Subject: Mobile trimming line for potted shrubs

Hello,

We build nursery machines to order, and growers keep asking for a mobile line that trims potted shrubs beside the beds. A forklift should set down untrimmed blocks and later take trimmed ones away, with no handling in between. We expect to sell three a year at about €250,000 each, so there is no money for tooling of its own.

The pots are 165 mm across the rim, 130 mm at the foot and 160 mm high, and weigh 3 kg when wet. The forks carry eight rows of eight. We need room for 128 pots before trimming and 128 after it, with 600 kg allowed in each store, and at least 1,200 pots an hour. Finished plants are rounded, 350 to 600 mm high including the pot and 200 to 250 mm wide. Clippings should land in one heap.

The forks work between 0.3 and 2 m above the ground and, when loaded, need an opening 1.6 m wide and 0.75 m high.

A tractor moves the machine at walking pace over hard private paths, sometimes with pots aboard. Its hitch takes a 40 mm eye at 550 mm height and carries 2.5 t. We need 150 mm of ground clearance. One driver should have the machine standing ready within ten minutes. It may weigh 5 t empty and must pass a door 3.5 m wide and 3.7 m high. The parking bay is 9 m long.

It works outdoors in rain and dust, with no mains nearby. Blades must be out of reach to EN ISO 13857, with a stop button wherever people work.

Our shop machines, routs, cuts, folds, welds and paints. Outside firms supply castings, forgings, mouldings, profiles, gears, heat treatment, galvanising, hydraulics, circuit boards and controls.

Regards,
Production manager

The designer's answer:

**Twenty-four seconds for a row**

At 1,200 pots an hour, a row of eight has 24 s and each pot 3 s. Crowns up to 250 mm wide must not touch under the blades, so I space the pots at 280 mm there. At 7 m/min the tower then passes 7 × 60 / 0.28 = 1,500 an hour, which leaves time for changing rows.

**Two stores above each other**

Sixteen rows at 180 mm need 2.9 m of belt. Two such stores end to end take about 6.1 m with their drums. Tower, power unit and drawbar add some 3.7 m, which breaks the 9 m limit. Side by side, two 1.6 m decks leave 0.3 m of the door width for the lane between them, and the forks would have to reach across one deck to the other.

So the decks are stacked, with belt tops at about 452 and 1,522 mm. Pots leave the lower deck at the drawbar end, climb along the far side, cross the tower, and are pushed in rows onto the upper deck. The power unit sits between the tower and the lower deck.

For the climb, a single-pot lift would travel about 1.07 m up and down again within 3 s. With 1 s for loading and unloading, that means over 1 m/s with a loose plant. A belt at 11.4° is calmer. Packed rim to rim it holds 32 pots, or 96 kg. With friction of 0.35 it needs 942 N × 0.54 × 53 mm = 27 N m, and its gearmotor gives 52. It has a brake, so a stopped load stays put.

**An open side for the forks**

The loading side has no post between the rear frame and the front post. A 50 × 100 × 4 tube stiffens the upper rail over this gap. With 600 kg on the deck, and as much again for the deck itself, a 2.18 m span sees about 1 kN m, under 40 MPa in that tube alone. The opening is 867 mm high over 2.0 m.

Deck rails are slotted aluminium profile, 40 × 160, sawn to length and tapped in the slots. At three machines a year this saves welding fixtures. Each wide belt slides on a galvanised bed. At 0.35 friction, 5,900 N × 0.35 × 82.5 mm = 170 N m. The 200:1 gearmotor is rated at 320 N m.

**Pots that must not tip at a transfer**

A pot's foot has a radius of 65 mm. Where a belt meets the next one at right angles, a 100 mm drum would leave 77 mm unsupported beyond its crown. A 40 mm nose roller cuts this to 47 mm, so it is used where narrow belts feed another from the side.

Where pots queue, the belt pulls at the foot while a neighbour holds the rim, 154 mm up. They tip when friction passes 65 / 154 = 0.42. The cross, side and row belts therefore have a bare fabric face with friction of about 0.25. They must be kept clean.

The cross belt runs at 0.6 of line speed, which draws the pots out to 165 / 0.6 = 275 mm, close enough to the 280 planned. Soft-faced side belts roll them round the corners.

**One turn under each blade**

Fixed blades would trim only one flank, so two soft side belts grip the pot and run against each other at 3.3 and −1.3 times line speed. Over a 190 mm blade the pot turns 190 × 4.6 / 137 = 6.4 rad, one full turn. Three cutters stand 250 mm apart along the belt, each tilted at its own angle about the crown, and a fourth trims the top. A handwheel with a right- and left-hand screw moves the side cutters and a steady rail together.

Electric motors of 0.75 kW would weigh about 10 kg each on the tilted cradles. Hydraulic gear motors weigh 3 kg, and rams and lifts need oil anyway. At 4,750 rpm the blade's corners, 101 mm out, run at 50 m/s. Each motor takes 4,750 × 3.8 cm³ = 18 l/min plus leakage. In parallel that would be over 72 l/min. In series, 20 l/min is enough, at 4 × 30 = 120 bar of the pump's 140. That leaves 20 bar for hoses and valves. Their losses, with cold oil too, have still to be worked out and then tested; if they are higher, pump and motor must grow. The price is that lifts and cutters cannot run together.

Blades are 3 mm stainless 420, laser-cut, hardened and ground. Each lift hangs on a Tr32×6 screw, which locks itself if a hose fails.

**Forming and pushing a row**

Eight pots gather between a routed HDPE template and a raised flap. A gate shuts behind them, the flap lies down as a bridge, and a rack pushes the row across. Gate, flap and the 500 mm stroke out and back take about 7 s. Three pots arrive meanwhile and wait on the side belt.

The row needs only 24 kg × 9.81 × 0.4 = 94 N, and the drive gives 1,400 N. I still use the 0.55 kW brake gearmotor of the incline and the flap, so one spare serves all three. An air cylinder would be cheaper, but its speed is harder to control with loose pots.

**Kneeling instead of winding legs**

Standing on tyres alone, the decks would move whenever a block is set down. Hand-wound legs cost the driver time. Here two wheel arms fold up until eight feet reach the ground, with the tyres still supporting the tower end.

I estimate 19 kN on the front jack with both decks full. That leaves about 15.5 kN on each wheel of a 5.1 t machine, so one axle with 2,500 kg hubs is enough. Each ram needs 15.5 × 660 / 973 = 10.5 kN. A 50 mm bore at 140 bar gives 27 kN. A 40 mm bore would give 17.6 kN, too little for the jack, so all three share the larger bore.

The eye carries 19 × 6,690 / 7,040 = 18 kN. At the nose, the 100 × 150 × 10 drawbar tube sees 18 kN × 1,030 mm / 167 cm³ = 111 MPa. I estimate 40 kN m in the two chassis rails of the same S355 section, about 120 MPa. Against a yield of 355 MPa both leave a factor of about three for bumps, but fatigue of the welds must be calculated before release.

**Made without tooling**

Frames are sawn tube and laser-cut plate, welded and painted. Covers and cabinets are folded sheet. Shafts and tail drums are turned, and the wide drums are sawn tube under crowned rubber lagging. Gearmotors, bearings, nose and return rollers, wheels, rams and the generator are catalogue parts.

**Power, leads and hoses**

The motors add up to about 12.5 kW. With the 24 V supply their nameplates come to 32 A, or 22 of the generator's 25 kVA. Whether it can also start the pump motor, which has no soft starter, has to be settled with its maker. Seventeen inverters sit in two cabinets. Leads run along the rails and through a conduit under the lower deck. Hoses rise at the rear tower corners and drop in loops to the moving carriages.

**Building and servicing**

The welded frame comes first, then the power unit, wheel arms, narrow conveyors and decks. Side belts, pusher, lifts, controls and guards follow. Conveyor belts are spliced in place and tightened by screws. Each blade comes off with three screws from the plant's side.

**Check against the brief**

- Output: 1,200 an hour met on paper. A row clears the cross belt in 18.8 s, leaving 5.2 s for the next, which needs 3 s for its 180 mm at 60 mm/s. To be tested.
- Stores: met for pots and load, with room for 18 rows (144 pots) and 600 kg on each deck. Pots in a row stand about 164 mm apart, so crowns 200 to 250 mm wide press into one another. Whether they suffer is to be tested.
- Plant shape: met. Height 284 to 674 mm, width about 174 to 362 mm. Cut quality is to be tested.
- Fork opening and heights: met, 2.0 × 0.87 m where 1.6 × 0.75 m is needed, and both belt tops lie between 0.3 and 2 m.
- Size: met at 7.83 × 3.12 × 3.10 m. Raised for towing, it is about 3.3 m high.
- Mass: met by estimate, about 3.9 t empty.
- Hitch: met. The 40 mm eye rises from 376 to 550 mm and carries 1.84 t of the 2.5 t with both decks full.
- Ground clearance: met, about 175 mm at the jack foot, the lowest place.
- Ready in ten minutes: to be tested. The rams take 10 s.
- Weather: to be tested. Gearmotors are IP65, the pump motor IP55. The open-frame generator and the compressor have no stated class, so their makers must confirm them for rain, or they need a cover.
- Own power: met for running, open for starting the pump.
- Clippings: to be tested. They slide into one heap on the ground under the tower.
- Stop buttons: met for people on foot, with five. Missed for the fork driver, who can't reach one from the seat. Before release, a radio stop beside the seat, whose receiver's place and wiring have still to be worked out, must open the same safety circuit, also when its signal is lost, which may cost a few needless halts. Its range must still be checked against the truck's trips to the beds, since each one beyond it stops the line.
- Blades out of reach: missed. Mesh guards the rear and wings, but the tower's front and the sides where plants pass are open and have no light curtain. Before release they must be closed by mesh, clear of the handwheel that travels with the cutters, with plant tunnels to EN ISO 13857 and a door that stays locked until the blades stand still, though a jammed pot will then take longer to free. How long the tunnels must be for finished plants 250 mm wide and 600 mm high, how large and long the entry must be for untrimmed ones, which are bigger, and where the door goes, has still to be worked out.
- Price: not costed. Bought parts and labour must be added up against the €250,000. Stock profile, shared gearmotors, one small pump and the lack of moulds serve it.
- Three a year: not shown. The processes chosen suit it, but the shop hours for one machine are not yet known.

I accept some weak spots. The axle has neither brakes nor springs, which limits it to walking pace. The missing brakes can't stay, though: on a slope 5.1 t could push the tractor or roll away, so before release it needs brakes worked from the tractor and a parking brake. Their size, the tractor's brake connection and lines that follow the folding wheel arms have still to be worked out. The model still lacks these brakes, the radio stop, and the tower's added mesh, plant tunnels and locked door. The 140 mm foot plates need hard ground. Whether loose pots stay on the decks during towing is to be tested; if not, the loading side and the open deck ends need removable bars. The last row of a batch has none behind it, so it stops about 95 mm short of the cross belt's middle and the first corner guide must gather it. This needs a trial, and a wider mouth on the guide if pots catch. Another pot size needs a new template and guides. Most cut edges are dressed by hand.

design.py (build123d, millimetres) builds the pieces and their assembly, and ends with product, the parts list, where each made piece names the folder of its shop programs. Its other words: bodies: what moves as one, the first standing still; joins: how the copies of a body hold; joints: a tree, each at 0 in the pose drawn; stops: copies that meet at the end of a range; loops: pins that close a linkage; couples: gears, screws, belts and cables; cables: drawn only; order: each copy with the way it comes from, and how far; show: about six seconds of the product at work; carries: the load of its use; yearly: how many are made in a year; spec: the ratings, loads, sizes and flows of such a product; drives: what moves each axis; tools: tool points with their payload. Part 1 of 6:

FILE: design.py
"""Mobile trimming and buffering line for potted shrubs. X runs from the tower to the towing eye; the loading side is -Y."""
import math
from collections import defaultdict, namedtuple
from contextlib import contextmanager
from functools import wraps

from build123d import *


X, Y, Z = Vector(1, 0, 0), Vector(0, 1, 0), Vector(0, 0, 1)
NEAR, FAR = SIDES = (-1, 1)

S235, S355, DC01, GALVANISED = "mild steel S235", "structural steel S355", "steel DC01", "galvanised steel DX51D"
C45, STAINLESS, PROFILE, ALUMINIUM = "steel C45", "stainless steel 304", "aluminium 6063-T6", "aluminium 6061-T6"
BLUE, YELLOW, WHITE, GREY, BLACK = "#1661b4 paint", "#f0a81c paint", "#e6e8ea paint", "#c4c8cc paint", "#1c1d20 paint"
ZINC = "zinc steel"

# Screws: pitch, clearance hole, stock lengths
PITCH = {3: 0.5, 4: 0.7, 5: 0.8, 6: 1, 8: 1.25, 10: 1.5, 12: 1.75, 16: 2, 18: 1.5, 20: 2.5}
CLEARANCE = {3: 3.4, 4: 4.5, 5: 5.8, 6: 7, 8: 9, 10: 11, 12: 13.5, 16: 17.5, 18: 19, 20: 22}
LENGTHS = {3: (6,), 4: (16,), 6: (12, 20, 30), 8: (20, 25, 30, 60, 80), 10: (30, 80), 12: (30,), 18: (30,), 20: (40,)}
HEXAGON = {6: (10, 4), 8: (13, 5.3), 10: (16, 6.4), 12: (18, 7.5), 16: (24, 10), 18: (27, 12), 20: (30, 12.5)}  # ISO 4017: across flats, height
SOCKET = {3: (5.5, 2.5), 4: (7, 3), 5: (8.5, 4), 6: (10, 5), 8: (13, 6), 10: (16, 8)}  # ISO 4762: head, key
RIVET_NUT = {4: 6, 5: 7, 6: 9, 8: 11, 10: 13}  # shank and hole
WELD_NUT = {8: (14, 6.5, 10.5), 10: (17, 8, 12.5)}  # DIN 929: across flats, height, pilot
KEY = {14: (5, 5, 3), 18: (6, 6, 3.5), 25: (8, 7, 4), 35: (10, 8, 5)}  # DIN 6885 by shaft: width, height, depth in the shaft

# Worm gearmotors and flange bearings, catalogue sizes
Worm = namedtuple("Worm", "offset half width bore hub neck motor_d motor_l flange_d flange_l circle")
WORM_30 = Worm(30, 40, 62, 14, 25, 55, 116, 190, 76, 16, 58)
WORM_50 = Worm(50, 60, 92, 25, 40, 80, 136, 220, 100, 44, 80)
WORM_75 = Worm(75, 80, 116, 35, 50, 140, 156, 240, 140, 0, 115)
Oval = namedtuple("Oval", "bore ring boss centres ear foot height screw")
OVAL_25 = Oval(25, 34, 62, 76, 10, 8, 22, 8)
OVAL_35 = Oval(35, 47, 82, 100, 13, 10, 26, 10)

# Chassis and rear frame, to the middles of the tubes
TUBE, TUBE_WALL = 100, 5
SPAR_H, SPAR_WALL = 150, 10  # the rails bear 40 kN m at 120 MPa with both decks full, a third of what they can
SILL_Z, TOP_Z, CHASSIS_Y = 165, 1290, 750
CHASSIS_TOP, FRAME_UNDER, FRAME_TOP = SILL_Z + TUBE / 2, TOP_Z - TUBE / 2, TOP_Z + TUBE / 2
SPAR_Z, SPAR_TOP = SILL_Z + (SPAR_H - TUBE) / 2, CHASSIS_TOP + SPAR_H - TUBE
REAR_X, MAIN_X, BAY_X, TOP_END_X, SPINE_X, NOSE_X = 20, 1470, 2635, 3080, 5900, 6670
MAIN_REAR, MAIN_FRONT, NOSE_FRONT = MAIN_X - TUBE / 2, MAIN_X + TUBE / 2, NOSE_X + TUBE / 2
MAIN_Y, LEG_Y, REAR_SILL_Y, REAR_TOP_Y = 1000, 890, 610, 970
FEET_X, FAR_POSTS_X, STOOLS_X = (2870, 4400, 5940, NOSE_X), (3490, 4940), (3000, 4400, 5500)
CROSS_TUBES_X = (2050, BAY_X, *FAR_POSTS_X)
LOWER_TAB_X, UPPER_TABS_X = 3260, (2640, 2980)
FLOOR_TOP, GENERATOR_AT, TANK_AT, COMPRESSOR_AT = CHASSIS_TOP + 4, (2235, 220), (2050, -480), (1730, 220)
MUFFLER_AT, EXHAUST_D, EXHAUST_Z, SHIELD_Y = (247, -272), 45, (120, 355), -280
OUTRIGGER_X, OUTRIGGER_END_X, OUTRIGGER_Y, OUTRIGGER_TOP = 1370, 2650, 1030, 225
HOPPER_X, HOPPER_Y, HOPPER_TOP = 120, 647, 1150
DRAWBAR_END_X, DRAWBAR_TOP, EYE_X = 7510, 395, 7750
EYE_Z, EYE_BOLT_X, EYE_BOLTS_Z, TOOLBOX_X = 376, 7475, (365, 305, 245), 7350
JACK_X, JACK_Y, JACK_Z, JACK_STROKE = 7400, 370, 170, 250
STOP_X, STOP_Z, STOP_FACE_X, STOP_ARM_Y, BRACE_Y, BRACE_Z = 7150, 515, 6684, 500, 720, 310

# Wheel arms
PIVOT_X, PIVOT_Z, ARM_TILT, HUB_BACK = 1370, 375, 22, 610
TYRE_D, TYRE_W, RIM_D, WHEEL_Y = 740, 260, 390, 900
ARM_INNER_Y, ARM_OUTER_Y, ARM_FOLD, ARM_RAMP = 750, 1050, 16, 170
RAM_LUG, RAM_STROKE = 45, 300
RAM_TOP = Vector(780, 0, FRAME_UNDER - RAM_LUG)

# Tower, lifts and cutters
TOWER_TOP, POST = 2830, 60
REAR_POST, FRONT_POST = (60, 940), (950, 870)
MAST_X, MAST_TOP, LIFT_MOTOR_Z, SCREW_FOOT_Z = 150, 2770, 2935, 1620
Lift = namedtuple("Lift", "y half bottom top nut range")
CUTTER_LIFT, TOPPER_LIFT = Lift(260, 450, 2200, 2505, 2290, (-270, 230)), Lift(-515, 185, 1720, 1950, 1800, (-135, 365))
CARRIAGE_X, CARRIAGE_FRONT, CARRIAGE_TOP, REACH_Z, REACH = 210, 1000, 2370, 2340, (-30, 70)
CROSSBARS_X, HANG_Y, TOOL_BAR_Z, ROD_TOP, SLEEVE_D = (455, 875), 465, 2130, 2640, 48
CROWN_Z, CROWN_R, CRADLE_R, CLAMP_R, CUTTER_PITCH, CUTTER_ANGLES = 1965, 115, 160, 215, 250, (66, 43, 20)
TOPPER_Z, TOPPER_CHEEK_Y, REACH_ROD_Y = 1880, 80, 180
SCREW_D, LEAD, JOURNAL, LOCK_NUT_H, REACH_SCREW_X = 32, 6, 25, 7, (350, 990, 1130)  # the reach screw's rear end, shoulder and front end
ROD_HOLES, STEADY_AT, STEADY_ARM_Y = (2225, 2575, 8), (12, -172), 375
MESH_PITCH, MESH_HOLE = 45, 35
EDGE_BREAK = 0.3  # x 45 degrees, on the cut edges of guards and truss plates that a hand meets
TOOLING_D, TOOLING_BARS = 4.5, 10  # holes by which these are screwed down while their edges are broken
GUARD_RAILS_Z, WING_Z, WING_H = (1420, 2300, 2790), 1450, 860
WING_REACH = {NEAR: (470, 330), FAR: (600, 570)}  # outward, forward
FENCE_Y, FENCE_TOP, GRAB_Z, HOSE_Y = 880, 1850, (1910, 2510), 818

# Row pusher
PUSH_X, PUSH_Z, PUSH_STROKE, PUSH_ROD_Y, PUSH_BEARER_Y, PINION_X = 1565, 1560, 500, 350, 450, 1495
MODULE, PINION_TEETH, BACKLASH = 3, 28, 0.15
GUIDE_D, HOUSING_L, HOUSING_H, BUFFER_L = 30, 110, 59, 15
PUSH_LENGTH = PUSH_STROKE + HOUSING_L + 2 * BUFFER_L
GATE_X, GATE_Y, GATE_Z, GATE_STROKE = 1500, 664, 1580, 160  # the gate shuts in the gap behind the eighth pot
ROW_STOP_X, ROW_STOPS = 1540, ((655, 1580), (667, 1677))  # y and z of the bars that meet the first pot's wall and rim
PUSH_BAR_Y, TEMPLATE_GAP, POT_AT_TEMPLATE = 640, 5, 145

# Side belts
PULLEY_D, SIDE_BELT_W, SIDE_LIFT, SIDE_PLATE_T = 100, 25, 52, 8
TURN_DRIVE, TURN_SPAN, HOOD_RISE = (-165, -215), 400, 110
FOAM_T = 15  # a side belt with its soft face: squeezed by 4.5 it grips a pot with about 30 N, and still grips one that is 2% off its size
SPIN_U, SPIN_DRIVE_Y, SPIN_SPAN, SPIN_BRACKETS_Y = 129, 760, 1480, (-400, 560)
SPIN_SETTING = (-10, 24)  # of each spin belt, for pots of 140 to 220
LANE, CHANNEL, LANE_GUIDE_T, GATE_GUIDE_V = 73, 233, 15, 188  # a guide from its belt's middle; where its slanted edge would cross that middle
BRACKET_BOLT, BRACKET_BOLTS = 44, (-20, 20)

# Cabinets and covers: width, height, depth
CABINET, CABINET_X, CABINET_Z, BEARER_OUT = (1130, 580, 280), 2100, 328, 350
CONSOLE, CONSOLE_X, CONSOLE_Y, CONSOLE_Z = (340, 575, 180), 2405, -915, 1023
DOOR_DEPTH, DOOR_LAP, HINGE_Y, STOP_BUTTON_AT = 20, 4, 190, (-10, 175)
MOUTH, RIM_T, BORDER, LOCK_IN, GASKET = 11.5, 3, 22, 39, (11, 5)  # a shut door squeezes its gasket by 30%
BUTTONS_AT = [(45, 175), *[(x, y) for x in (-45, 45) for y in (110, 50, -10)]]
DEVICE_RAILS_Y, BOARD, BOARD_HOLES, BOARD_AT = (160, -30), (120, 70), (110, 60), (380, -135)
BOARD_CHANNELS, BOARD_PLUGS, BOARD_PLUG_Y = (-36, -12, 12, 36), {"board supply": -36, "board signals": 24}, 26
COVER_X, COVER_Y, COVER_Z, COVER_H, COVER_FACETS = 1850, -1440, 1290, 298, (180, 200, 120)
HOOD_X, HOOD_Y, HOOD_TOP, HOOD = 6760, 1080, 812, (140, 580, 90)
FRONT_POST_X, FRONT_POST_TOP, GUSSET_TIP_X = 5815, 1345, 5120
STIFFENER_X = (3135, 5090)
LADDER_X, LADDER_Y, LADDER_Z = (1185, 1465), 1335, (90, 1490)
BIN_X, BIN_TOP, VALVES_X, VALVES_Z, VALVES = 810, 1390, 1170, 1130, (-105, -35, 35, 105)
POT_D, POT_BASE, POT_H, POT_PITCH, ROW_POTS, ROW_PITCH = 165, 130, 160, 164, 8, 180

# Wide decks
DECK_Y, RAIL_W, RAIL_H = 800, 40, 160
RAIL_SLOTS = (-60, -20, 20, 60)
LOWER_X, LOWER_Z, LOWER_SPAN = 2800, 370, 3490
UPPER_X, UPPER_Z, UPPER_SPAN = 2050, 1440, 3585
WIDE_D, WIDE_FACE, WIDE_BELT, BELT_T = 159, 1490, 1480, 3
DECK_PLATE_T, RAIL_SETBACK, PLATE_BOLTS, DECK_LUG_X = 8, 110, (150, 240, 330), 370
DECK_TAKE_UP = (-12, 30)  # slack and tight from where it is drawn: 1.1% of the belt
WIDE_TUBE, ROLLER_TUBE = 152.4, 44  # under their rubber
ROLLER_OUT, ROLLER_UP, ROLLER_D, RETURN_D = {"lower": 105, "upper": 170}, 57.5, 50, 36
ROLLER_DRIVES = {"lower": (35, -302.5), "upper": (-10, -207.5)}  # gearmotor from its roller, x and z
BRIDGE_X, BRIDGE_SUNK = (33, 78), 1.5  # from the crown of the lower deck's front drum
FLAP_X, FLAP_Y, FLAP_T, FLAP_SWING = (-26, 140), 640, 3, 115
BACK_RAILS = {"lower": (2930, (3700, 4500, 5600)), "upper": (2350, (2750, 4200, 5120))}  # start, tabs
CONDUIT_X, CONDUIT_Z, CONDUIT_CLIPS = (2880, 6250), 262, (3400, 5400, 5)
SPROCKET_D, SPROCKET_Y, DRIVE_PLATE_Y = 37, 821, 846
DECK_TOP, RAIL_INNER, PLATE_Y = WIDE_D / 2 + BELT_T, DECK_Y - RAIL_W, DECK_Y + DECK_PLATE_T

# Narrow conveyors
BEAM_W, BEAM_H, BEAM_SLOT, BEAM_SETBACK = 240, 99, 22, 70
DRUM_D, DRUM_FACE, NARROW_BELT = 100, 224, 220
CHEEK_T, CHEEK_NOSE, CHEEK_BACK, CHEEK_H = 6, 50, 165, 92
CHEEK_BOLTS = (100, 145)
NOSE_D, NOSE_OUT, NOSE_TIP = 40, 75, 14  # a small roller carries a belt's end close to the next belt
NOSE_UP, NOSE_GAP = (DRUM_D - NOSE_D) / 2, NOSE_OUT + 37
AXLE_END, STATOR_END, TAKE_UP_OUT = 18, 22, 12
# Take-ups: from the axle's slack place to its lug, the axle's travel, and how far it has gone as drawn. Each can stretch its belt by 1% or more
TakeUp = namedtuple("TakeUp", "lug travel drawn")
LEVEL_TAKE_UP, NOSE_TAKE_UP, INCLINE_TAKE_UP = TakeUp(26, 45, 15), TakeUp(16, 55, 25), TakeUp(16, 125, 55)
CROSS_X, CROSS_Z, CROSS_HEAD_Y = 6555, 398, -940
INCLINE_Y, CORNER_HEAD_X, CORNER_TAIL_X = 1165, 6970, 6260
INCLINE_HEAD_X, INCLINE_SPAN, INCLINE_ANGLE = 6110, 5390, 11.4
TOWER_X, TOWER_Z, SIDE_Y, ROW_X, ROW_TAIL_Y = 600, 1473, -1068, 1720, 960
OVERRUN = 242  # of a drum beyond the middle of a corner
TOWER_TAIL_Y, TOP_HEAD_Y = INCLINE_Y + OVERRUN, SIDE_Y - OVERRUN
STEP_DOWN = 1  # at each transfer
SIDE_Z, ROW_Z = TOWER_Z - STEP_DOWN, TOWER_Z - 2 * STEP_DOWN
CORNER_Z, INCLINE_Z = CROSS_Z - STEP_DOWN, CROSS_Z - 2 * STEP_DOWN
CROSS_SPAN = INCLINE_Y - BEAM_W / 2 - NOSE_GAP - CROSS_HEAD_Y
CORNER_SPAN = CORNER_HEAD_X - CORNER_TAIL_X
TOWER_SPAN = TOWER_TAIL_Y - TOP_HEAD_Y
SIDE_SPAN = ROW_X - TOWER_X - BEAM_W - 2 * NOSE_GAP
ROW_SPAN = ROW_TAIL_Y - TOP_HEAD_Y
BELT_TOP = DRUM_D / 2 + BELT_T
CHEEK_Y = BEAM_W / 2 + CHEEK_T


# ---------------------------------------------------------------- The parts list
PIECES, PLACES, HOLES = {}, defaultdict(list), defaultdict(list)
Bore = namedtuple("Bore", "at along d depth pitch")


def listed(entry):
    """Enters a piece in the parts list. Its function then gives it with the holes that the layout's screws need."""
    def enter(build):
        @wraps(build)
        def make():
            return drilled(build(), HOLES[make.piece])
        folder = build.__name__.removeprefix("make_")
        make.piece, make.blank = folder.replace("_", " ").capitalize(), build
        PIECES[make.piece] = entry if "bought" in entry else {"folder": folder, **entry}
        return make
    return enter


def made(material, finish, **more):
    return listed({"material": material, "finish": finish, **more})


def bought(name, finish=None, material=None, grams=None, **more):
    return listed({k: v for k, v in dict(bought=name, finish=finish, material=material, grams=grams, **more).items() if v})


def drilled(blank, holes):
    """Plain holes, and threads with their tap drill two pitches deeper."""
    if not holes:
        return blank
    tools = []
    for hole in holes:
        r, depth = hole.d / 2, hole.depth
        outline = [(0, 0), (r, 0), (r, depth), (0, depth)]
        if hole.pitch:
            core, end = r - hole.pitch / 2, depth + 2 * hole.pitch
            outline[3:] = [(core, depth), (core, end), (0, end + 0.6 * core)]
        section = Face(Wire.make_polygon([(u, 0, v) for u, v in outline]))
        tools.append(Plane(hole.at, z_dir=hole.along).location * Solid.revolve(section, 360, Axis.Z))
    with BuildPart() as part:
        add(blank)
        add(tools, mode=Mode.SUBTRACT)
    return part.part


# ---------------------------------------------------------------- Stock forms
def steps(first, last, count):
    return [first + (last - first) * k / (count - 1) for k in range(count)]


def polar(radius, angle):
    return radius * math.cos(math.radians(angle)), radius * math.sin(math.radians(angle))


def ring(circle, count, start=0):
    return [polar(circle / 2, start + 360 * k / count) for k in range(count)]


def sawn(sketch, length, section, start=0, end=0):
    """A length of stock along z. A mitre moves its end along z by tan(angle) times x."""
    with BuildPart() as part:
        over = 200 if start or end else 0
        extrude(Pos(0, 0, -over) * sketch, length + 2 * over, dir=Z)
        if over:
            split(bisect_by=Plane((0, 0, 0), z_dir=(-math.tan(math.radians(start)), 0, 1)), keep=Keep.TOP)
            split(bisect_by=Plane((0, 0, length), z_dir=(-math.tan(math.radians(end)), 0, 1)), keep=Keep.BOTTOM)
    part.part.stock = dict(section=section, length=length, start=start, end=end)
    return part.part


def box_tube(w, h, wall, length, **mitres):
    with BuildSketch() as section:
        RectangleRounded(w, h, 1.5 * wall)
        RectangleRounded(w - 2 * wall, h - 2 * wall, 0.5 * wall, mode=Mode.SUBTRACT)
    return sawn(section.sketch, length, dict(type="box", w=w, h=h, wall=wall, r=1.5 * wall), **mitres)


def round_tube(d, wall, length, **mitres):
    with BuildSketch() as section:
        Circle(d / 2)
        Circle(d / 2 - wall, mode=Mode.SUBTRACT)
    return sawn(section.sketch, length, dict(type="tube", d=d, wall=wall), **mitres)


def round_bar(d, length, **mitres):
    with BuildSketch() as section:
        Circle(d / 2)
    return sawn(section.sketch, length, dict(type="round", d=d), **mitres)


def flat_bar(w, h, length, **mitres):
    with BuildSketch() as section:
        Rectangle(w, h)
    return sawn(section.sketch, length, dict(type="rect", w=w, h=h), **mitres)


def angle_bar(leg, wall, length):
    with BuildSketch() as section:
        Polygon((0, 0), (leg, 0), (leg, wall), (wall, wall), (wall, leg), (0, leg), align=None)
    return sawn(section.sketch, length, dict(type="angle", w=leg, h=leg, wall=wall))


def extrusion(outline, voids, length):
    with BuildSketch() as section:
        Polygon(*outline, align=None)
        for void in voids:
            Polygon(*void, align=None, mode=Mode.SUBTRACT)
    return sawn(section.sketch, length, dict(type="polygon", outline=outline, holes=voids))


def corners(x0, x1, y0, y1):
    return [(x0, y0), (x1, y0), (x1, y1), (x0, y1)]


def grooved(w, h, slots, depth):
    flank = [(w / 2, -h / 2)]
    for z in slots:
        flank += [(w / 2, z - 4.5), (w / 2 - depth, z - 4.5), (w / 2 - depth, z + 4.5), (w / 2, z + 4.5)]
    flank.append((w / 2, h / 2))
    return flank + [(-x, -y) for x, y in flank]


def shape(outline, radius=0, holes=(), slots=(), windows=()):
    """A flat outline with rounded corners, round holes (x, y, d), slots (x, y, length, width, angle) and windows."""
    with BuildSketch() as flat:
        Polygon(*anticlockwise(outline), align=None)
        for window in windows:
            Polygon(*anticlockwise(window), align=None, mode=Mode.SUBTRACT)
        if radius:
            fillet(flat.vertices(), radius)
        for x, y, d in holes:
            with Locations((x, y)):
                Circle(d / 2, mode=Mode.SUBTRACT)
        for x, y, length, width, angle in slots:
            with Locations((x, y)):
                SlotOverall(length, width, rotation=angle, mode=Mode.SUBTRACT)
    return flat.sketch


def anticlockwise(points):
    area = sum(a[0] * b[1] - b[0] * a[1] for a, b in zip(points, [*points[1:], points[0]]))
    return points if area > 0 else points[::-1]


def plate(sketch, t):
    """Flat sheet, half its thickness each side of z = 0."""
    place = Pos(0, 0, -t / 2)
    with BuildPart() as part:
        extrude(place * sketch, t, dir=Z)
    part.part.stock = dict(t=t, flat=sketch.face(), bends=[], leaves=[(sketch.face(), place)])
    return part.part


def pad(w, h, t, radius=3, **cuts):
    return plate(shape(corners(-w / 2, w / 2, -h / 2, h / 2), radius, **cuts), t)


def bend_radius(t):
    return t if t < 6 else 1.5 * t


def k_factor(t):
    return 0.38 if t < 6 else 0.43


def allowance(t, angle):
    return math.radians(abs(angle)) * (bend_radius(t) + k_factor(t) * t)


def in_flat(outside, t, *angles):
    """An outside length as it lies in the flat, up to the lines of the bends at its ends."""
    return outside - sum((bend_radius(t) + t) * math.tan(math.radians(abs(a) / 2)) - allowance(t, a) / 2 for a in angles)


def folded(sketch, t, bends):
    """Sheet on z = 0, folded along lines (from, to, angle). What lies left of a line turns; the leaf at the origin stays."""
    flat, zones = sketch.face(), []
    for p, q, angle in bends:
        p, q = Vector(p), Vector(q)
        half = Z.cross((q - p).normalized()) * allowance(t, angle) / 2
        zones.append(Face(Wire.make_polygon([p - half, q - half, q + half, p + half])))
    free = flat.cut(*zones).faces().sort_by_distance((0, 0, 0))
    leaves = [(free.pop(0), Location())]
    with BuildPart() as part:
        extrude(leaves[0][0], t, dir=Z)
        for (p, q, angle), zone in zip(bends, zones):
            along = (Vector(q) - Vector(p)).normalized()
            across, width = Z.cross(along), allowance(t, angle)
            start = Vector(p) - across * width / 2
            centre = start + Z * (t + bend_radius(t) if angle > 0 else -bend_radius(t))
            parent = next(place for leaf, place in leaves if leaf.distance_to(zone) < 0.001)
            for arm in (flat & zone).faces():
                reach = [(Vector(v) - start).dot(along) for v in arm.vertices() if (Vector(v) - start).dot(across) < 0.001]
                a, b = start + along * min(reach), start + along * max(reach)
                section = Face(Wire.make_polygon([a, b, b + Z * t, a + Z * t]))
                revolve(parent * section, Axis(centre, along * angle).located(parent), abs(angle))
            turned_by = parent * Pos(centre) * Location((0, 0, 0), tuple(along), angle) * Pos(-centre - across * width)
            for leaf in [leaf for leaf in free if leaf.distance_to(zone) < 0.001]:
                free.remove(leaf)
                leaves.append((leaf, turned_by))
                extrude(turned_by * leaf, t, dir=turned_by.z_axis.direction)
    part.part.stock = dict(t=t, flat=flat, bends=bends, leaves=leaves)
    return part.part


def tray(w, h, t, left=0, right=0, bottom=0, top=0, holes=(), slots=(), windows=()):
    """A panel w x h outside, on z = 0, with flanges of these outside heights folded up."""
    reach = lambda half, flange: in_flat(half, t, 90) + in_flat(flange, t, 90) if flange else half
    edge = lambda half, flange: half - bend_radius(t) - 1.5 * t if flange else half
    x0, x1, y0, y1 = -edge(w / 2, left), edge(w / 2, right), -edge(h / 2, bottom), edge(h / 2, top)
    with BuildSketch() as flat:
        add(shape(corners(-reach(w / 2, left), reach(w / 2, right), y0, y1), 0, holes, slots, windows))
        add(shape(corners(x0, x1, -reach(h / 2, bottom), reach(h / 2, top)), 0, holes, slots, windows))
    u, v = in_flat(w / 2, t, 90), in_flat(h / 2, t, 90)
    lines = [(left, (-u, y0), (-u, y1)), (right, (u, y1), (u, y0)), (bottom, (x1, -v), (x0, -v)), (top, (x0, v), (x1, v))]
    return folded(flat.sketch, t, [(p, q, 90) for flange, p, q in lines if flange])


def turned(outer, inner=(), edge=0.5):
    """A turned piece along z. Steps are (diameter, length), or (diameter, length, end diameter) for a taper; edges are chamfered."""
    def run(parts, out):
        points, z = [], 0
        for k, (d, length, *taper) in enumerate(parts):
            r0, r1 = d / 2, (taper[0] if taper else d) / 2
            before = k == 0 or out * (r0 - points[-1][0]) > 1.5 * edge
            after = k == len(parts) - 1 or out * (r1 - parts[k + 1][0] / 2) > 1.5 * edge
            points += [(r0 - out * edge, z), (r0, z + edge)] if before else [(r0, z)]
            z += length
            points += [(r1, z - edge), (r1 - out * edge, z)] if after else [(r1, z)]
        return list(dict.fromkeys(points))
    outside, inside = run(outer, 1), run(inner, -1)
    with BuildPart() as part:
        with BuildSketch(Plane.XZ):
            Polygon(*outside, *(inside or [(0, 0), (0, outside[-1][1])])[::-1], align=None)
        revolve(axis=Axis.Z)
    part.part.stock = dict(outside=outside, inside=inside, keyways=[])
    return part.part


def keyed(shaft, *keyways):
    """A shaft with DIN 6885 keyways (shaft diameter, middle, length) on its +x side."""
    with BuildPart() as part:
        add(shaft)
        for d, middle, length in keyways:
            width, _, depth = KEY[d]
            with BuildSketch(Plane((d / 2 - depth, 0, middle), x_dir=Z, z_dir=X)):
                SlotOverall(length, width)
            extrude(amount=depth, mode=Mode.SUBTRACT)
    part.part.stock = {**shaft.stock, "keyways": keyways}
    return part.part


def key_top(d):
    return d / 2 + KEY[d][1] - KEY[d][2] + 0.3


def broached(hub, d):
    """A hub with a DIN 6885 keyway through it on its +x side."""
    with BuildPart() as part:
        add(hub)
        Box(key_top(d), KEY[d][0], 1000, align=(Align.MIN, Align.CENTER, Align.CENTER), mode=Mode.SUBTRACT)
    part.part.stock = {**hub.stock, "broach": d}
    return part.part


def parallel_key(d, length):
    """As it lies in a shaft of diameter d along z."""
    width, height, depth = KEY[d]
    with BuildPart() as part:
        with BuildSketch(Plane((d / 2 - depth, 0, 0), x_dir=Z, z_dir=X)):
            SlotOverall(length, width)
        extrude(amount=height)
    return part.part


def belt_path(wheels, grow=0):
    """Round wheels (x, y, radius), anticlockwise; a negative radius presses on the belt's back."""
    spans = []
    for (x0, y0, r0), (x1, y1, r1) in zip(wheels, [*wheels[1:], wheels[0]]):
        a, b = Vector(x0, y0), Vector(x1, y1)
        out = (b - a).normalized().rotate(Axis.Z, -math.degrees(math.acos((r0 - r1) / (b - a).length)))
        spans.append((a + out * (r0 + grow), b + out * (r1 + grow)))
    arcs = [Edge.make_tangent_arc(b, b - a, after[0]) for (a, b), after in zip(spans, [*spans[1:], spans[0]])]
    return Wire([edge for span, arc in zip(spans, arcs) for edge in (Edge.make_line(*span), arc)])


def belt_loop(wheels, t, width):
    """An endless belt about z."""
    with BuildPart() as part:
        extrude(Face(belt_path(wheels, t)), width / 2, both=True)
        extrude(Face(belt_path(wheels)), width / 2, both=True, mode=Mode.SUBTRACT)
    return part.part


def crown(d, face, taper, fall):
    """The steps of a drum that keeps its belt in the middle."""
    return [(d - fall, taper, d), (d, face - 2 * taper), (d, taper, d - fall)]


def block(x0, x1, y0, y1, z0, z1, radius=0, mode=Mode.ADD):
    """Adds a block to the part being built, its upright edges rounded."""
    extrude(Pos(0, 0, z0) * shape(corners(x0, x1, y0, y1), radius), z1 - z0, dir=Z, mode=mode)


def boss(start, way, d, length, mode=Mode.ADD):
    """Adds a cylinder to the part being built."""
    with Locations(Plane(start, z_dir=way)):
        Cylinder(d / 2, length, align=(Align.CENTER, Align.CENTER, Align.MIN), mode=mode)


def sleeve(d, bore, length):
    with BuildPart() as part:
        boss((0, 0, 0), Z, d, length)
        boss((0, 0, 0), Z, bore, length, Mode.SUBTRACT)
    return part.part


def make_bolt(d, length):
    flats, height = HEXAGON[d]
    with BuildPart() as part:
        with BuildSketch():
            RegularPolygon(flats / 2, 6, major_radius=False)
        extrude(amount=height)
        boss((0, 0, 0), -Z, d, length)
    return part.part


def make_cap_screw(d, length):
    head, key = SOCKET[d]
    with BuildPart() as part:
        boss((0, 0, 0), Z, head, d)
        boss((0, 0, 0), -Z, d, length)
        with BuildSketch(Plane.XY.offset(d)):
            RegularPolygon(key / 2, 6, major_radius=False)
        extrude(amount=-0.55 * d, mode=Mode.SUBTRACT)
    return part.part


def make_rivet_nut(d):
    # Without the bulge that setting raises behind the wall
    return sleeve(RIVET_NUT[d], d, 2 * d)


def make_weld_nut(d):
    flats, height, pilot = WELD_NUT[d]
    with BuildPart() as part:
        with BuildSketch():
            RegularPolygon(flats / 2, 6, major_radius=False)
        extrude(amount=height)
        boss((0, 0, 0), -Z, pilot, 1)
        boss((0, 0, -1), Z, d, height + 1, Mode.SUBTRACT)
    return part.part


# ---------------------------------------------------------------- Gearmotors and bearings
def worm_case(w):
    """Output along z about the middle of the case; the worm lies on the +x side and its motor toward -y."""
    with BuildPart() as part:
        block(-w.half, w.offset + 0.56 * w.half, -w.half, w.half, 4 - w.width / 2, w.width / 2 - 4, 8)
        with Locations((-w.half, 0, 0), (w.offset + 0.56 * w.half, 0, 0)):
            Box(10, 1.4 * w.half, w.width / 2, mode=Mode.SUBTRACT)
        with Locations((-w.half / 4, w.half, 0)):
            Box(w.half, 10, w.width / 2, mode=Mode.SUBTRACT)
        boss((0, 0, -w.width / 2), Z, w.flange_d, w.width)
        boss((w.offset, w.half + 3, 0), -Y, 0.8 * w.half, w.half + w.neck)
        boss((w.offset, -w.neck, 0), Y, 0.74 * w.motor_d, 0.6 * (w.neck - w.half))
        Cylinder(w.hub / 2 + 0.05, w.width, mode=Mode.SUBTRACT)
        Cylinder(0.8 * w.offset + 1, w.width / 3 + 0.2, mode=Mode.SUBTRACT)
    return part.part


def worm_flange(w):
    with BuildPart() as part:
        boss((0, 0, 0), Z, w.flange_d, 16)
        boss((0, 0, 0), Z, 0.66 * w.flange_d, w.flange_l)
        boss((0, 0, 0), Z, w.hub + 4, w.flange_l, Mode.SUBTRACT)
    return part.part


def worm_output(w):
    with BuildPart() as part:
        Cylinder(w.hub / 2, w.width)
        Cylinder(0.8 * w.offset, w.width / 3)
        Cylinder(w.bore / 2, w.width, mode=Mode.SUBTRACT)
        block(0, key_top(w.bore), -KEY[w.bore][0] / 2, KEY[w.bore][0] / 2, -w.width, w.width, mode=Mode.SUBTRACT)
    return part.part


def motor(d, length):
    """An IEC B14 motor along z from its flange: finned frame, fan cowl, terminal box on +x."""
    with BuildPart() as part:
        boss((0, 0, 0.68 * length), Z, d, 0.32 * length)
        fillet(part.edges().sort_by(Axis.Z)[-1], 0.1 * d)
        boss((0, 0, length - 3), Z, 0.66 * d, 3, Mode.SUBTRACT)
        boss((0, 0, 0), Z, 0.25 * d, length)
        boss((0, 0, 0), Z, 0.74 * d, 14)
        with BuildSketch(Plane.XY.offset(14)):
            Circle(0.43 * d)
            with PolarLocations(0.45 * d, 16):
                Rectangle(0.09 * d, 5)
        extrude(amount=0.68 * length - 14)
        block(0.3 * d, 0.5 * d + 38, -0.3 * d, 0.3 * d, 24, 24 + 0.6 * d, 6)
    return part.part


def oval_housing(b):
    with BuildPart() as part:
        with BuildSketch():
            Polygon((b.centres / 2 + 4, 1 - b.ear), (b.centres / 2 + 4, b.ear - 1), (0.23 * b.boss, 0.44 * b.boss), (-0.23 * b.boss, 0.44 * b.boss),
                    (-b.centres / 2 - 4, b.ear - 1), (-b.centres / 2 - 4, 1 - b.ear), (-0.23 * b.boss, -0.44 * b.boss), (0.23 * b.boss, -0.44 * b.boss), align=None)
            Circle(b.boss / 2)
            with GridLocations(b.centres, 0, 2, 1):
                Circle(b.ear)
        extrude(amount=b.foot)
        boss((0, 0, 0), Z, b.boss - 10, b.height)
        boss((0, 0, 0), Z, b.ring + 0.2, b.height, Mode.SUBTRACT)
    return part.part


def gear_motor(size, ratio, kw, extra=""):
    return f"worm gear motor size {size}, {ratio}:1, three-phase induction 400 V {kw} kW 1400 rpm IP65, thermal protector{extra}"


DECK_DRIVE, BELT_DRIVE, SIDE_DRIVE = gear_motor(75, 200, 0.55, ", helical first stage, encoder"), gear_motor(50, 30, 0.37), gear_motor(30, 20, 0.25)
BRAKE_DRIVE = gear_motor(50, 20, 0.55, ", spring brake, encoder")  # for incline, pusher and flap
BEARING_25, BEARING_35 = (f"oval flange ball bearing {d} mm, sealed, self-aligning, with clamp collar" for d in (25, 35))


@bought(DECK_DRIVE, BLUE, "aluminium", 8500)
def make_deck_gearbox():
    return worm_case(WORM_75)


@bought(DECK_DRIVE, "steel", "steel", 3700)
def make_deck_gearbox_output():
    return worm_output(WORM_75)


@bought(DECK_DRIVE, GREY, "aluminium", 9500)
def make_deck_motor():
    return motor(WORM_75.motor_d, WORM_75.motor_l)


@bought(BELT_DRIVE, BLUE, "aluminium", 2400)
def make_belt_gearbox():
    return worm_case(WORM_50)


@bought(BELT_DRIVE, BLUE, "aluminium", 450)
def make_belt_gearbox_flange():
    return worm_flange(WORM_50)


@bought(BELT_DRIVE, "steel", "steel", 1500)
def make_belt_gearbox_output():
    return worm_output(WORM_50)


@bought(BELT_DRIVE, GREY, "aluminium", 6300)
def make_belt_motor():
    return motor(WORM_50.motor_d, WORM_50.motor_l)


@bought(BRAKE_DRIVE, BLUE, "aluminium", 2400)
def make_brake_gearbox():
    return worm_case(WORM_50)


@bought(BRAKE_DRIVE, BLUE, "aluminium", 450)
def make_brake_gearbox_flange():
    return worm_flange(WORM_50)


@bought(BRAKE_DRIVE, "steel", "steel", 1500)
def make_brake_gearbox_output():
    return worm_output(WORM_50)


@bought(BRAKE_DRIVE, GREY, "aluminium", 9000)
def make_brake_motor():
    return motor(WORM_50.motor_d, WORM_50.motor_l + 40)


@bought(SIDE_DRIVE, GREY, "aluminium", 900)
def make_side_gearbox():
    return worm_case(WORM_30)


@bought(SIDE_DRIVE, GREY, "aluminium", 160)
def make_side_gearbox_flange():
    return worm_flange(WORM_30)


@bought(SIDE_DRIVE, "steel", "steel", 370)
def make_side_gearbox_output():
    return worm_output(WORM_30)


@bought(SIDE_DRIVE, GREY, "aluminium", 4300)
def make_side_motor():
    return motor(WORM_30.motor_d, WORM_30.motor_l)


HOOD_WORM = WORM_30._replace(flange_l=WORM_30.flange_l + HOOD_RISE)


@bought(SIDE_DRIVE, BLUE, "aluminium", 550)
def make_hood_gearbox_flange():
    return worm_flange(HOOD_WORM)


@bought(BEARING_25, ZINC, "steel", 300)
def make_small_bearing_housing():
    return oval_housing(OVAL_25)


@bought(BEARING_25, "steel", "steel", 100)
def make_small_bearing_inner_ring():
    return sleeve(OVAL_25.ring, OVAL_25.bore, OVAL_25.height + 6)


@bought(BEARING_35, BLUE, "steel", 700)
def make_drum_bearing_housing():
    return oval_housing(OVAL_35)


@bought(BEARING_35, "steel", "steel", 200)
def make_drum_bearing_inner_ring():
    return sleeve(OVAL_35.ring, OVAL_35.bore, OVAL_35.height + 6)


@bought("parallel key DIN 6885 A 10x8x80", "steel", "steel", 48)
def make_drum_key():
    return parallel_key(35, 80)


@bought("parallel key DIN 6885 A 8x7x56", "steel", "steel", 24)
def make_drive_key():
    return parallel_key(25, 56)


@bought("parallel key DIN 6885 A 6x6x14", "steel", "steel", 3.6)
def make_small_key():
    return parallel_key(18, 14)


@bought("parallel key DIN 6885 A 5x5x40", "steel", "steel", 8)
def make_pulley_key():
    return parallel_key(14, 40)


@bought("shaft end washer 9 x 36 x 4", ZINC, "steel", 30)
def make_end_washer():
    return sleeve(36, 9, 4)


@bought("wide washer 6.4 x 22 x 3", ZINC, "steel", 8)
def make_small_end_washer():
    return sleeve(22, 6.4, 3)


@bought("shaft end washer 13 x 48 x 6", ZINC, "steel", 80)
def make_large_end_washer():
    return sleeve(48, 13, 6)


# ---------------------------------------------------------------- Chassis and rear frame
def frame_tube(length):
    return box_tube(TUBE, TUBE, TUBE_WALL, length)


def spar(length):
    return box_tube(TUBE, SPAR_H, SPAR_WALL, length)


def arm_tube(length):
    return box_tube(60, 60, 4, length)


@made(S355, BLUE)
def make_main_cross_tube():
    return frame_tube(2 * MAIN_Y)


@made(S355, BLUE)
def make_chassis_rail():
    return spar(NOSE_X - TUBE / 2 - MAIN_FRONT)


@made(S235, BLUE)
def make_chassis_rail_cap():
    return pad(TUBE - 4, SPAR_H - TUBE - 2, 4, 6)


@made(S355, BLUE)
def make_cross_tube():
    return frame_tube(2 * CHASSIS_Y - TUBE)


@made(S355, BLUE)
def make_spine_cross_tube():
    return spar(2 * CHASSIS_Y - TUBE)


@made(S355, BLUE)
def make_nose_tube():
    return spar(2 * DECK_Y)


@made(S235, BLUE)
def make_corner_plate():
    return plate(shape([(-730, 120), (-690, 65), (0, 65), (0, 285), (-730, 285)], 6), 10)


@made(S355, BLUE)
def make_foot_tube():
    return box_tube(80, 80, 5, SILL_Z - TUBE / 2 - 10)


@made(S235, BLUE)
def make_foot_plate():
    return pad(140, 140, 10, 10, holes=[(0, 0, 12)])


@made(S355, BLUE)
def make_deck_stool():
    return arm_tube(LOWER_Z - RAIL_H / 2 - SPAR_TOP)


@made(S235, BLUE)
def make_deck_tab():
    return pad(80, 110, 8)


@made(S355, BLUE)
def make_far_post():
    return box_tube(200, 80, 5, UPPER_Z + RAIL_H / 2 - SILL_Z + TUBE / 2 - 4)


@made(S235, BLUE)
def make_far_post_cap():
    return pad(196, 76, 4, 6)


@made(S355, BLUE)
def make_bay_post():
    return frame_tube(FRAME_UNDER - SPAR_TOP)


@made(S355, BLUE)
def make_pivot_post():
    return box_tube(TUBE, 200, TUBE_WALL, FRAME_UNDER - CHASSIS_TOP)


@made(S355, BLUE)
def make_rear_leg():
    return box_tube(120, 120, TUBE_WALL, FRAME_UNDER - CHASSIS_TOP)


@made(S355, BLUE)
def make_rear_cross_tube():
    return frame_tube(2 * LEG_Y - 120)


@made(S355, BLUE)
def make_mast_bearer():
    return box_tube(200, TUBE, TUBE_WALL, 2 * REAR_TOP_Y)


@made(S235, BLUE)
def make_mast_bearer_cap():
    return pad(196, TUBE - 4, 4, 6)


@made(S235, BLUE)
def make_tube_cap():
    return pad(TUBE - 4, TUBE - 4, 4, 6)


@made(S355, BLUE)
def make_outer_top_tube():
    return frame_tube(MAIN_REAR - REAR_X - 200)


@made(S355, BLUE)
def make_inner_top_tube():
    return frame_tube(TOP_END_X - MAIN_FRONT)


@made(S355, BLUE)
def make_tower_cross_tube():
    return frame_tube(2 * LEG_Y - TUBE)


@made(S355, BLUE)
def make_outrigger_side():
    return box_tube(60, 140, 4, OUTRIGGER_END_X - OUTRIGGER_X, end=45)


@made(S355, BLUE)
def make_outrigger_end():
    return box_tube(60, 140, 4, OUTRIGGER_Y - DECK_Y, end=45)


@made(S235, BLUE)
def make_outrigger_plate():
    return pad(1144, 248, 3)


@made(S355, BLUE)
def make_cabinet_bearer():
    return box_tube(50, CABINET_Z - OUTRIGGER_TOP - 3, 4, 210)


@made(S235, BLUE)
def make_bay_floor():
    """Lies on three cross tubes, between the rails."""
    return plate(shape(corners(-560, 565, TUBE / 2 - CHASSIS_Y, CHASSIS_Y - TUBE / 2), 3), 4)


HOPPER_L, HOPPER_H = MAIN_REAR - HOPPER_X, HOPPER_TOP - CHASSIS_TOP


@made(S235, BLUE)
def make_hopper_side():
    return plate(shape([(0, 0), (HOPPER_L, 0), (HOPPER_L, HOPPER_H + 85), (700, HOPPER_H + 85), (560, HOPPER_H), (0, HOPPER_H)]), 3)


@made(S235, BLUE)
def make_hopper_end():
    return pad(2 * HOPPER_Y, HOPPER_H, 3, 0)


@made(S235, BLUE)
def make_clipping_chute():
    return pad(1050, 2 * HOPPER_Y, 2, 0)


def stand(below):
    """Carries a narrow conveyor by its flank; the slots set the height."""
    return plate(shape(corners(-40, 40, -below, 40), 3, slots=[(0, z, 17, 9.5, 90) for z in (-BEAM_SLOT, BEAM_SLOT)]), 8)


@made(S235, BLUE)
def make_short_stand():
    return stand(TOWER_Z - FRAME_TOP)


@made(S235, BLUE)
def make_middle_stand():
    return stand(CROSS_Z - CHASSIS_TOP)


@made(S235, BLUE)
def make_long_stand():
    return stand(310)


STAND_Y = INCLINE_Y - BEAM_W / 2 - 8


@made(S355, BLUE)
def make_incline_foot_arm():
    return arm_tube(STAND_Y - DECK_Y)


@made(S355, BLUE)
def make_incline_post_arm():
    return arm_tube(STAND_Y - DECK_Y - 80)


@made(S355, BLUE)
def make_incline_top_arm():
    return arm_tube(STAND_Y - LEG_Y - TUBE / 2)


@made(S355, BLUE)
def make_corner_arm():
    return arm_tube(INCLINE_Y + BEAM_W / 2 - DECK_Y - 10)


@made(S235, BLUE)
def make_roller_drive_plate():
    """The slots tension the toothed belt."""
    return pad(190, 120, 8, 8, holes=[(0, 0, 50)], slots=[(x, z, 19, 9.5, 90) for x, z in corners(-80, 80, -25, 25)])


@made(S235, BLUE)
def make_lower_drive_spacer():
    return flat_bar(25, DRIVE_PLATE_Y - 8 - DECK_Y - 10, 80)


@made(S235, BLUE)
def make_upper_drive_spacer():
    return flat_bar(25, DRIVE_PLATE_Y - 8 - DECK_Y, 80)


# ---------------------------------------------------------------- Drawbar and front stop
@made(S355, BLUE)
def make_drawbar_tube():
    return spar(NOSE_X - TUBE / 2 - SPINE_X)


@made(S355, BLUE)
def make_drawbar_cheek():
    root = NOSE_FRONT + 15 - DRAWBAR_END_X
    return plate(shape([(root, 125), (0, 45), (0, DRAWBAR_TOP), (-320, DRAWBAR_TOP), (-620, SPAR_TOP - 15), (root, SPAR_TOP - 15)], 5,
                       holes=[(EYE_BOLT_X - DRAWBAR_END_X, z, CLEARANCE[20]) for z in (185, 125)]), 10)


@made(S355, BLUE)
def make_brace_post():
    return box_tube(40, 80, 4, BRACE_Z + 25 - SPAR_TOP)


@made(S355, BLUE)
def make_drawbar_brace():
    return box_tube(40, 40, 3, (BRACE_Y - 60) * math.sqrt(2), start=-45, end=45)


@made(S235, BLUE)
def make_toolbox_shelf():
    return pad(290, 380, 5, 15)


@bought("forged towing eye with the 40 mm bore of DIN 11026 and a bolt block, 2500 kg nose load", BLUE, "steel", 13000)
def make_towing_eye():
    reach = EYE_X - EYE_BOLT_X
    with BuildPart() as part:
        block(-30, 30, -50, 50, -150, 18, 4)
        extrude(shape([(26, -48), (reach - 36, -22), (reach - 36, 22), (26, 48)]), 17, both=True)
        extrude(Plane.XZ * shape([(26, 0), (26, -55), (reach - 60, -12), (reach - 60, 0)]), 20, both=True)
        with Locations((reach, 0, 0)):
            Cylinder(50, 30)
            Cylinder(20, 30, mode=Mode.SUBTRACT)
    return part.part


@made(S355, BLUE)
def make_jack_arm():
    return box_tube(80, 80, 5, JACK_Y - 65 - 60)


@made(S235, BLUE)
def make_jack_plate():
    return pad(150, 150, 15, 8)


JACK = "hydraulic jack leg 80 x 80, cylinder bore 50, stroke 250, 160 bar, with holding valve and foot"


@bought(JACK, BLUE, "steel", 13000)
def make_jack_body():
    with BuildPart() as part:
        block(-40, 40, -40, 40, 90, 610, 7)
        block(-75, 75, -50, -40, 95, 245)
        boss((0, 0, 90), Z, 56.1, 60, Mode.SUBTRACT)
        block(-33, 33, -33, 33, 150, 190 + JACK_STROKE, mode=Mode.SUBTRACT)
        block(-38, 38, 40, 62, 105, 195, 4)
        boss((0, 40, 150), Y, 40, 55)
        for x, z in corners(-27, 27, 117, 183):
            boss((x, 62, z), Y, 15, 8)
        extrude(Plane.YZ * shape([(35, 400), (80, 410), (80, 500), (35, 510), (35, 498), (68, 490), (68, 420), (35, 412)], 3), 8, both=True)
    return part.part


@bought(JACK, BLUE, "steel", 10000)
def make_jack_foot():
    with BuildPart() as part:
        block(-115, 115, -110, 110, 0, 10, 12)
        boss((0, 0, 0), Z, 56, 160 + JACK_STROKE)
        block(-32.9, 32.9, -32.9, 32.9, 150 + JACK_STROKE, 190 + JACK_STROKE)
    return part.part


@bought("plastic toolbox 420 x 310, tub", "#17181a plastic", "PP", 2200)
def make_toolbox():
    with BuildPart() as part:
        block(-148, 148, -203, 203, 0, 215, 25)
        for y in (-125, 125):
            block(-154, 154, y - 30, y + 30, 0, 215, 4)
            block(-154.6, 154.6, y - 22, y + 22, 190, 194)
        block(0, 166, -12, 12, 209, 214.5, 4)
        for x in (-60, 60):
            block(x - 8, x + 8, -207, 207, 0, 215, 2)
        block(-144, 144, -199, 199, 4, 215, 21, Mode.SUBTRACT)
    return part.part


@bought("plastic toolbox 420 x 310, lid with two clips", "#e5303c plastic", "PP", 1300)
def make_toolbox_lid():
    with BuildPart() as part:
        block(-158, 158, -212, 212, 0, 55, 32)
        chamfer(part.edges().group_by(Axis.Z)[-1], 18)
        block(-45, 45, -110, 110, 40, 55, 12, Mode.SUBTRACT)
        block(-12, 12, -115, 115, 46, 60, 4)
        block(0, 166, -12, 12, 0, 6, 4)
        for k in SIDES:
            block(-55, 55, k * 205, k * 215, 14, 30, mode=Mode.SUBTRACT)
        for y in (-125, 125):
            for k in SIDES:
                block(k * 154.7, k * 158, y - 22, y + 22, -35, 5)
                block(k * 154.05, k * 158, y - 22, y + 22, -35, -25)
                block(k * 57, k * 133, y - 35, y + 35, 50, 60, 8)
        block(-144, 144, -199, 199, 0, 36, 21, Mode.SUBTRACT)
    return part.part


@made(S355, BLUE)
def make_stop_carrier():
    return arm_tube(STOP_X + 30 - NOSE_FRONT)


@made(S235, BLUE)
def make_stop_post():
    return plate(shape([(-40, -365), (40, -365), (40, -40), (20, 45), (-20, 45), (-40, -40)], 5), 10)


@made(S235, BLUE)
def make_front_panel():
    return tray(320, 265, 3, 30, 30, 30, 30)


def slotted_profile(h, length):
    """40 wide, with a pair of slots every 40 and a solid core between them to tap into."""
    slots = [z for z in RAIL_SLOTS if abs(z) < h / 2]
    levels = [3 - h / 2, *[z + side * 7.5 for z in slots for side in SIDES], h / 2 - 3]
    return extrusion(grooved(RAIL_W, h, slots, 6), [corners(-17, 17, a, b) for a, b in zip(levels[::2], levels[1::2])], length)


@made(PROFILE, "aluminium")
def make_stop_beam():
    return slotted_profile(80, 2 * DECK_Y)


@made(PROFILE, "aluminium")
def make_stop_arm():
    return slotted_profile(80, STOP_X - RAIL_W / 2 - STOP_FACE_X - 2)


@made(STAINLESS, "stainless steel")
def make_stop_fence():
    return tray(1460, 98, 2, top=100)


# ---------------------------------------------------------------- Wheel arms, drawn level about their pivot
ARM_BACK = [(-1020, 0), (-775, 185), (-460, 185), (-60, 62)]
ARM_CREASE = Vector(-175, -165), Vector(*ARM_BACK[2])
HUB_DROP = (PIVOT_Z + HUB_BACK * math.sin(math.radians(ARM_TILT)) - TYRE_D / 2) / math.cos(math.radians(ARM_TILT))
ARM_JOGGLE = (ARM_RAMP - allowance(6, ARM_FOLD)) * math.sin(math.radians(ARM_FOLD)) + (2 * bend_radius(6) + 6) * (1 - math.cos(math.radians(ARM_FOLD)))
ARM_EAR_Y = ARM_OUTER_Y - ARM_JOGGLE
ARM_PLACE = Pos(PIVOT_X, 0, PIVOT_Z) * Rot(0, ARM_TILT, 0)
RAM_SEAT = Plane((ARM_BACK[0][0], 0, 0), x_dir=(ARM_BACK[1][0] - ARM_BACK[0][0], 0, ARM_BACK[1][1]), z_dir=-Y).location * Pos(70, RAM_LUG)
RAM_FOOT = (ARM_PLACE * RAM_SEAT).position
ARM_W = ARM_OUTER_Y - ARM_INNER_Y
ARM_RIBS_X = steps(-762, -478, 3)
TRUSS_TOOLING = [(x + HUB_BACK, z) for x in ARM_RIBS_X[::2] for z in (-120, 20)]  # the ribs cover these holes
PIVOT_L = math.floor(ARM_EAR_Y - ARM_INNER_Y) - 7

def truss_plate(side):
    """Joggled in toward the pivot. Its origin lies over the hub."""
    flat = shape([(-1020, -165), *ARM_BACK[:3], (20, 46), (46, 22), (46, -18), (15, -44), tuple(ARM_CREASE[0])[:2]], 10,
                 windows=[[(-975, -110), (-795, -110), (-795, 85)], corners(-730, -650, -20, 125), corners(-590, -510, -20, 125), [(-445, -110), (-265, -110), (-445, 105)]])
    p, q = (c + X * HUB_BACK for c in ARM_CREASE)
    along = (q - p).normalized()
    p, q, step = p - along * 150, q + along * 150, along.cross(Z) * ARM_RAMP
    bends = [(q, p, side * ARM_FOLD), (q + step, p + step, -side * ARM_FOLD)]
    with BuildSketch() as relieved:
        add(Pos(HUB_BACK, 0) * flat)
        ends = [Vector(end) for a, b, _ in bends for edge in relieved.sketch.face().outer_wire().edges() for end in edge.find_intersection_points(Edge.make_line(a, b))]
        with Locations(*ends):
            Rectangle(12, 9, rotation=X.get_angle(along), mode=Mode.SUBTRACT)  # bend reliefs
    return folded(relieved.sketch, 6, bends)


@made(S235, BLUE)
def make_near_truss_plate():
    return truss_plate(NEAR)


@made(S235, BLUE)
def make_far_truss_plate():
    return truss_plate(FAR)


@made(S355, BLUE)
def make_arm_plate():
    return plate(shape([(-1020, -165), *ARM_BACK[:3], (18, 42), (42, 18), (42, -18), (15, -44), (-175, -165), (-500, -340), (-720, -340)], 10), 15)


def arm_roof(side):
    """Three panels between the two plates; the middle one lies on z = 0."""
    a, b, c, d = map(Vector, ARM_BACK)
    back, front = (round(abs((q - p).get_angle(X)), 2) for p, q in ((a, b), (c, d)))
    half, w = (c - b).length / 2, ARM_W / 2
    x0, x1 = -in_flat(half, 5, back), in_flat(half, 5, front)
    start, end, narrow = x0 - (b - a).length + 10, x1 + (d - c).length - 20, w - ARM_JOGGLE - 3
    outline = [(start, -w), (end, -w), (end, narrow), (x1 + 290, narrow), (x1 + 6, w - 4), (x1 - 20, w - 4), (x1 - 20, w), (start, w)]
    windows = [corners(x, x + 105, y, y + 100) for x in (-120, 15) for y in (-115, 15)]
    return folded(shape([(x, -side * y) for x, y in outline], windows=windows), 5, [((x0, -w), (x0, w), back), ((x1, w), (x1, -w), front)])


@made(S235, BLUE)
def make_near_arm_roof():
    return arm_roof(NEAR)


@made(S235, BLUE)
def make_far_arm_roof():
    return arm_roof(FAR)


@made(S355, BLUE)
def make_ram_bearer():  # takes the ram's thrust from under the roof to both plates
    return box_tube(80, 50, 5, ARM_W)


@made(S235, BLUE)
def make_arm_flange():
    return flat_bar(30, 8, 800)


@made(S235, BLUE)
def make_arm_rib():
    return plate(shape([(0, 0), (28, 0), (28, 20), (8, 200), (0, 200)]), 6)


@made(S355, BLUE)
def make_pivot_lug():
    back = MAIN_REAR - PIVOT_X
    return plate(shape([(back, -110), (back, 70), (-20, 48), (-48, 20), (-48, -25)], 4, holes=[(0, 0, 70.3)]), 15)


@made(S355, BLUE)
def make_pivot_housing():
    return turned([(70, PIVOT_L)], [(48, 30), (42, PIVOT_L - 60), (48, 30)])


@made("phosphor bronze", "bronze")
def make_pivot_bush():
    return turned([(48.05, 29), (60, 3)], [(40, 32)])


@bought("grease nipple DIN 71412 A M6", ZINC, "steel", 3, threads=[{"male": True, "d": 6, "pitch": PITCH[6], "from": [0, 0, 0], "to": [0, 0, -6]}])
def make_grease_nipple():
    return revolved([(0, -6), (3, -6), (3, 0), (4, 0), (4, 3), (2.2, 5), (3.25, 7.5), (2.2, 10), (0, 10)])


PIVOT_PIN_L, PIVOT_SPIGOT = round(ARM_EAR_Y + 6 - ARM_INNER_Y) + 1.5, 14


@made(C45, ZINC)
def make_pivot_pin():
    """Its screw draws the shoulder against the arm plate; the head stands clear of the welded arm."""
    return turned([(34.92, PIVOT_SPIGOT), (39.92, PIVOT_PIN_L), (50, 8)], edge=1)


@made(S355, BLUE)
def make_ram_lug():
    return plate(shape([(-38, -RAM_LUG), (38, -RAM_LUG), (28, 12), (12, 28), (-12, 28), (-28, 12)], 3, holes=[(0, 0, 25.3)]), 12)


@made(C45, ZINC)
def make_ram_pin():
    return turned([(24.95, 56.5), (34, 5)], edge=1)


RAM_LENGTH = (RAM_FOOT - RAM_TOP).length
RAM = "hydraulic cylinder bore 50, rod 30, stroke 300, 160 bar, with holding valve and wiper"


@bought(RAM, BLACK, "steel", 5200)
def make_ram_barrel():
    with BuildPart() as part:
        boss((0, -15.5, 0), Y, 50, 31)
        block(-18, 18, -15.5, 15.5, 0, 44)
        boss((0, 0, 42), Z, 62, RAM_STROKE + 85)
        block(25, 55, -20, 20, 65, 135)
        boss((0, -20, 0), Y, 25, 40, Mode.SUBTRACT)
        boss((0, 0, 55), Z, 50, RAM_STROKE + 40, Mode.SUBTRACT)
        boss((0, 0, 55), Z, 30.1, RAM_LENGTH, Mode.SUBTRACT)
    return part.part


@bought(RAM, "chrome", "steel", 3000)
def make_ram_rod():
    with BuildPart() as part:
        boss((0, 0, 55), Z, 49.9, 40)
        boss((0, 0, 55), Z, 30, RAM_LENGTH - 70)
        boss((0, -15.5, RAM_LENGTH), Y, 50, 31)
        boss((0, -20, RAM_LENGTH), Y, 25, 40, Mode.SUBTRACT)
    return part.part


HUB = "flanged stub axle with six-bolt hub on sealed taper roller bearings, 2500 kg"
WHEEL = "implement wheel 9 x 15.3 with tyre 260/70-15.3"


def revolved(outline):
    with BuildPart() as part:
        with BuildSketch(Plane.XZ):
            Polygon(*outline, align=None)
        revolve(axis=Axis.Z)
    return part.part


@bought(HUB, BLACK, "steel", 7500)
def make_stub_axle():
    with BuildPart() as part:
        block(-70, 70, -70, 70, 0, 25, 12)
        boss((0, 0, 0), Z, 70, 80)
        boss((0, 0, 0), Z, 55, 220)
        boss((0, 0, 200), Z, 70, 20)
    return part.part


@bought(HUB, "#55585c paint", "steel", 14000)
def make_wheel_hub():  # six M18 x 1.5 on 205, pilot 160
    return revolved([(27.55, 80.1), (60, 80.1), (60, 165), (125, 165), (125, 185), (80, 185), (80, 197), (52, 197), (48, 255), (38, 265), (0, 265),
                     (0, 230), (36, 230), (36, 199.9), (27.55, 199.9)])


@bought(WHEEL, "#b9bcc0 paint", "steel", 17000)
def make_wheel_rim():
    r = RIM_D / 2
    return revolved([(80.5, 35), (135, 35), (r - 30, 15), (r - 30, -40), (r - 5, -60), (r - 5, -120), (r + 18, -120), (r + 18, -114), (r, -114), (r, -57), (r - 25, -37),
                     (r - 25, 47), (r, 67), (r, 114), (r + 18, 114), (r + 18, 120), (r - 5, 120), (r - 5, 70), (r - 30, 50), (r - 30, 27), (138, 45), (80.5, 45)])


@bought(WHEEL, "black rubber", "rubber", 24000)
def make_tyre():
    r, top, w = RIM_D / 2, TYRE_D / 2, TYRE_W / 2
    grooves = [p for z in (22, 66) for p in ((top, z - 5), (top - 9, z - 3), (top - 9, z + 3), (top, z + 5))]
    half = [*grooves, (top - 3, w - 38), (top - 16, w - 16), (top - 45, w - 4), (top - 90, w), (r + 45, w - 4), (r + 20, 114), (r, 114), (r, 98),
            (r + 45, w - 18), (top - 60, w - 16), (top - 22, w - 45)]
    return revolved(half + [(u, -z) for u, z in reversed(half)])


@bought("wheel bolt M18 x 1.5 x 30", ZINC, "steel", 120, threads=[{"male": True, "d": 18, "pitch": 1.5, "from": [0, 0, 0], "to": [0, 0, -30]}])
def make_wheel_bolt():
    return make_bolt(18, 30)


# ---------------------------------------------------------------- Wide decks
def deck_rail(span):
    return slotted_profile(RAIL_H, span - 2 * RAIL_SETBACK)


@made(PROFILE, "aluminium")
def make_lower_rail():
    return deck_rail(LOWER_SPAN)


@made(PROFILE, "aluminium")
def make_upper_rail():
    return deck_rail(UPPER_SPAN)


BED_SETBACK, BED_T, BED_LIP, BED_PLAY = 90, 2, 40, 3


@made(S235, GREY)
def make_bed_strip():
    return flat_bar(6, 80, LOWER_SPAN - 2 * BED_SETBACK - 8)


@made(S235, GREY)
def make_bed_crossmember():
    return box_tube(40, 60, 3, 2 * RAIL_INNER - 12)


def bed(span):
    """Folded down over its frame at both ends, and screwed through the lip where the belt runs on."""
    return tray(span - 2 * (BED_SETBACK - BED_T) + BED_PLAY, 2 * RAIL_INNER - 4, BED_T, BED_LIP, BED_LIP)


@made(GALVANISED, ZINC)
def make_lower_bed():
    return bed(LOWER_SPAN)


@made(GALVANISED, ZINC)
def make_upper_bed():
    return bed(UPPER_SPAN)


def return_rollers(span):
    return span / 4, 3 * span / 4
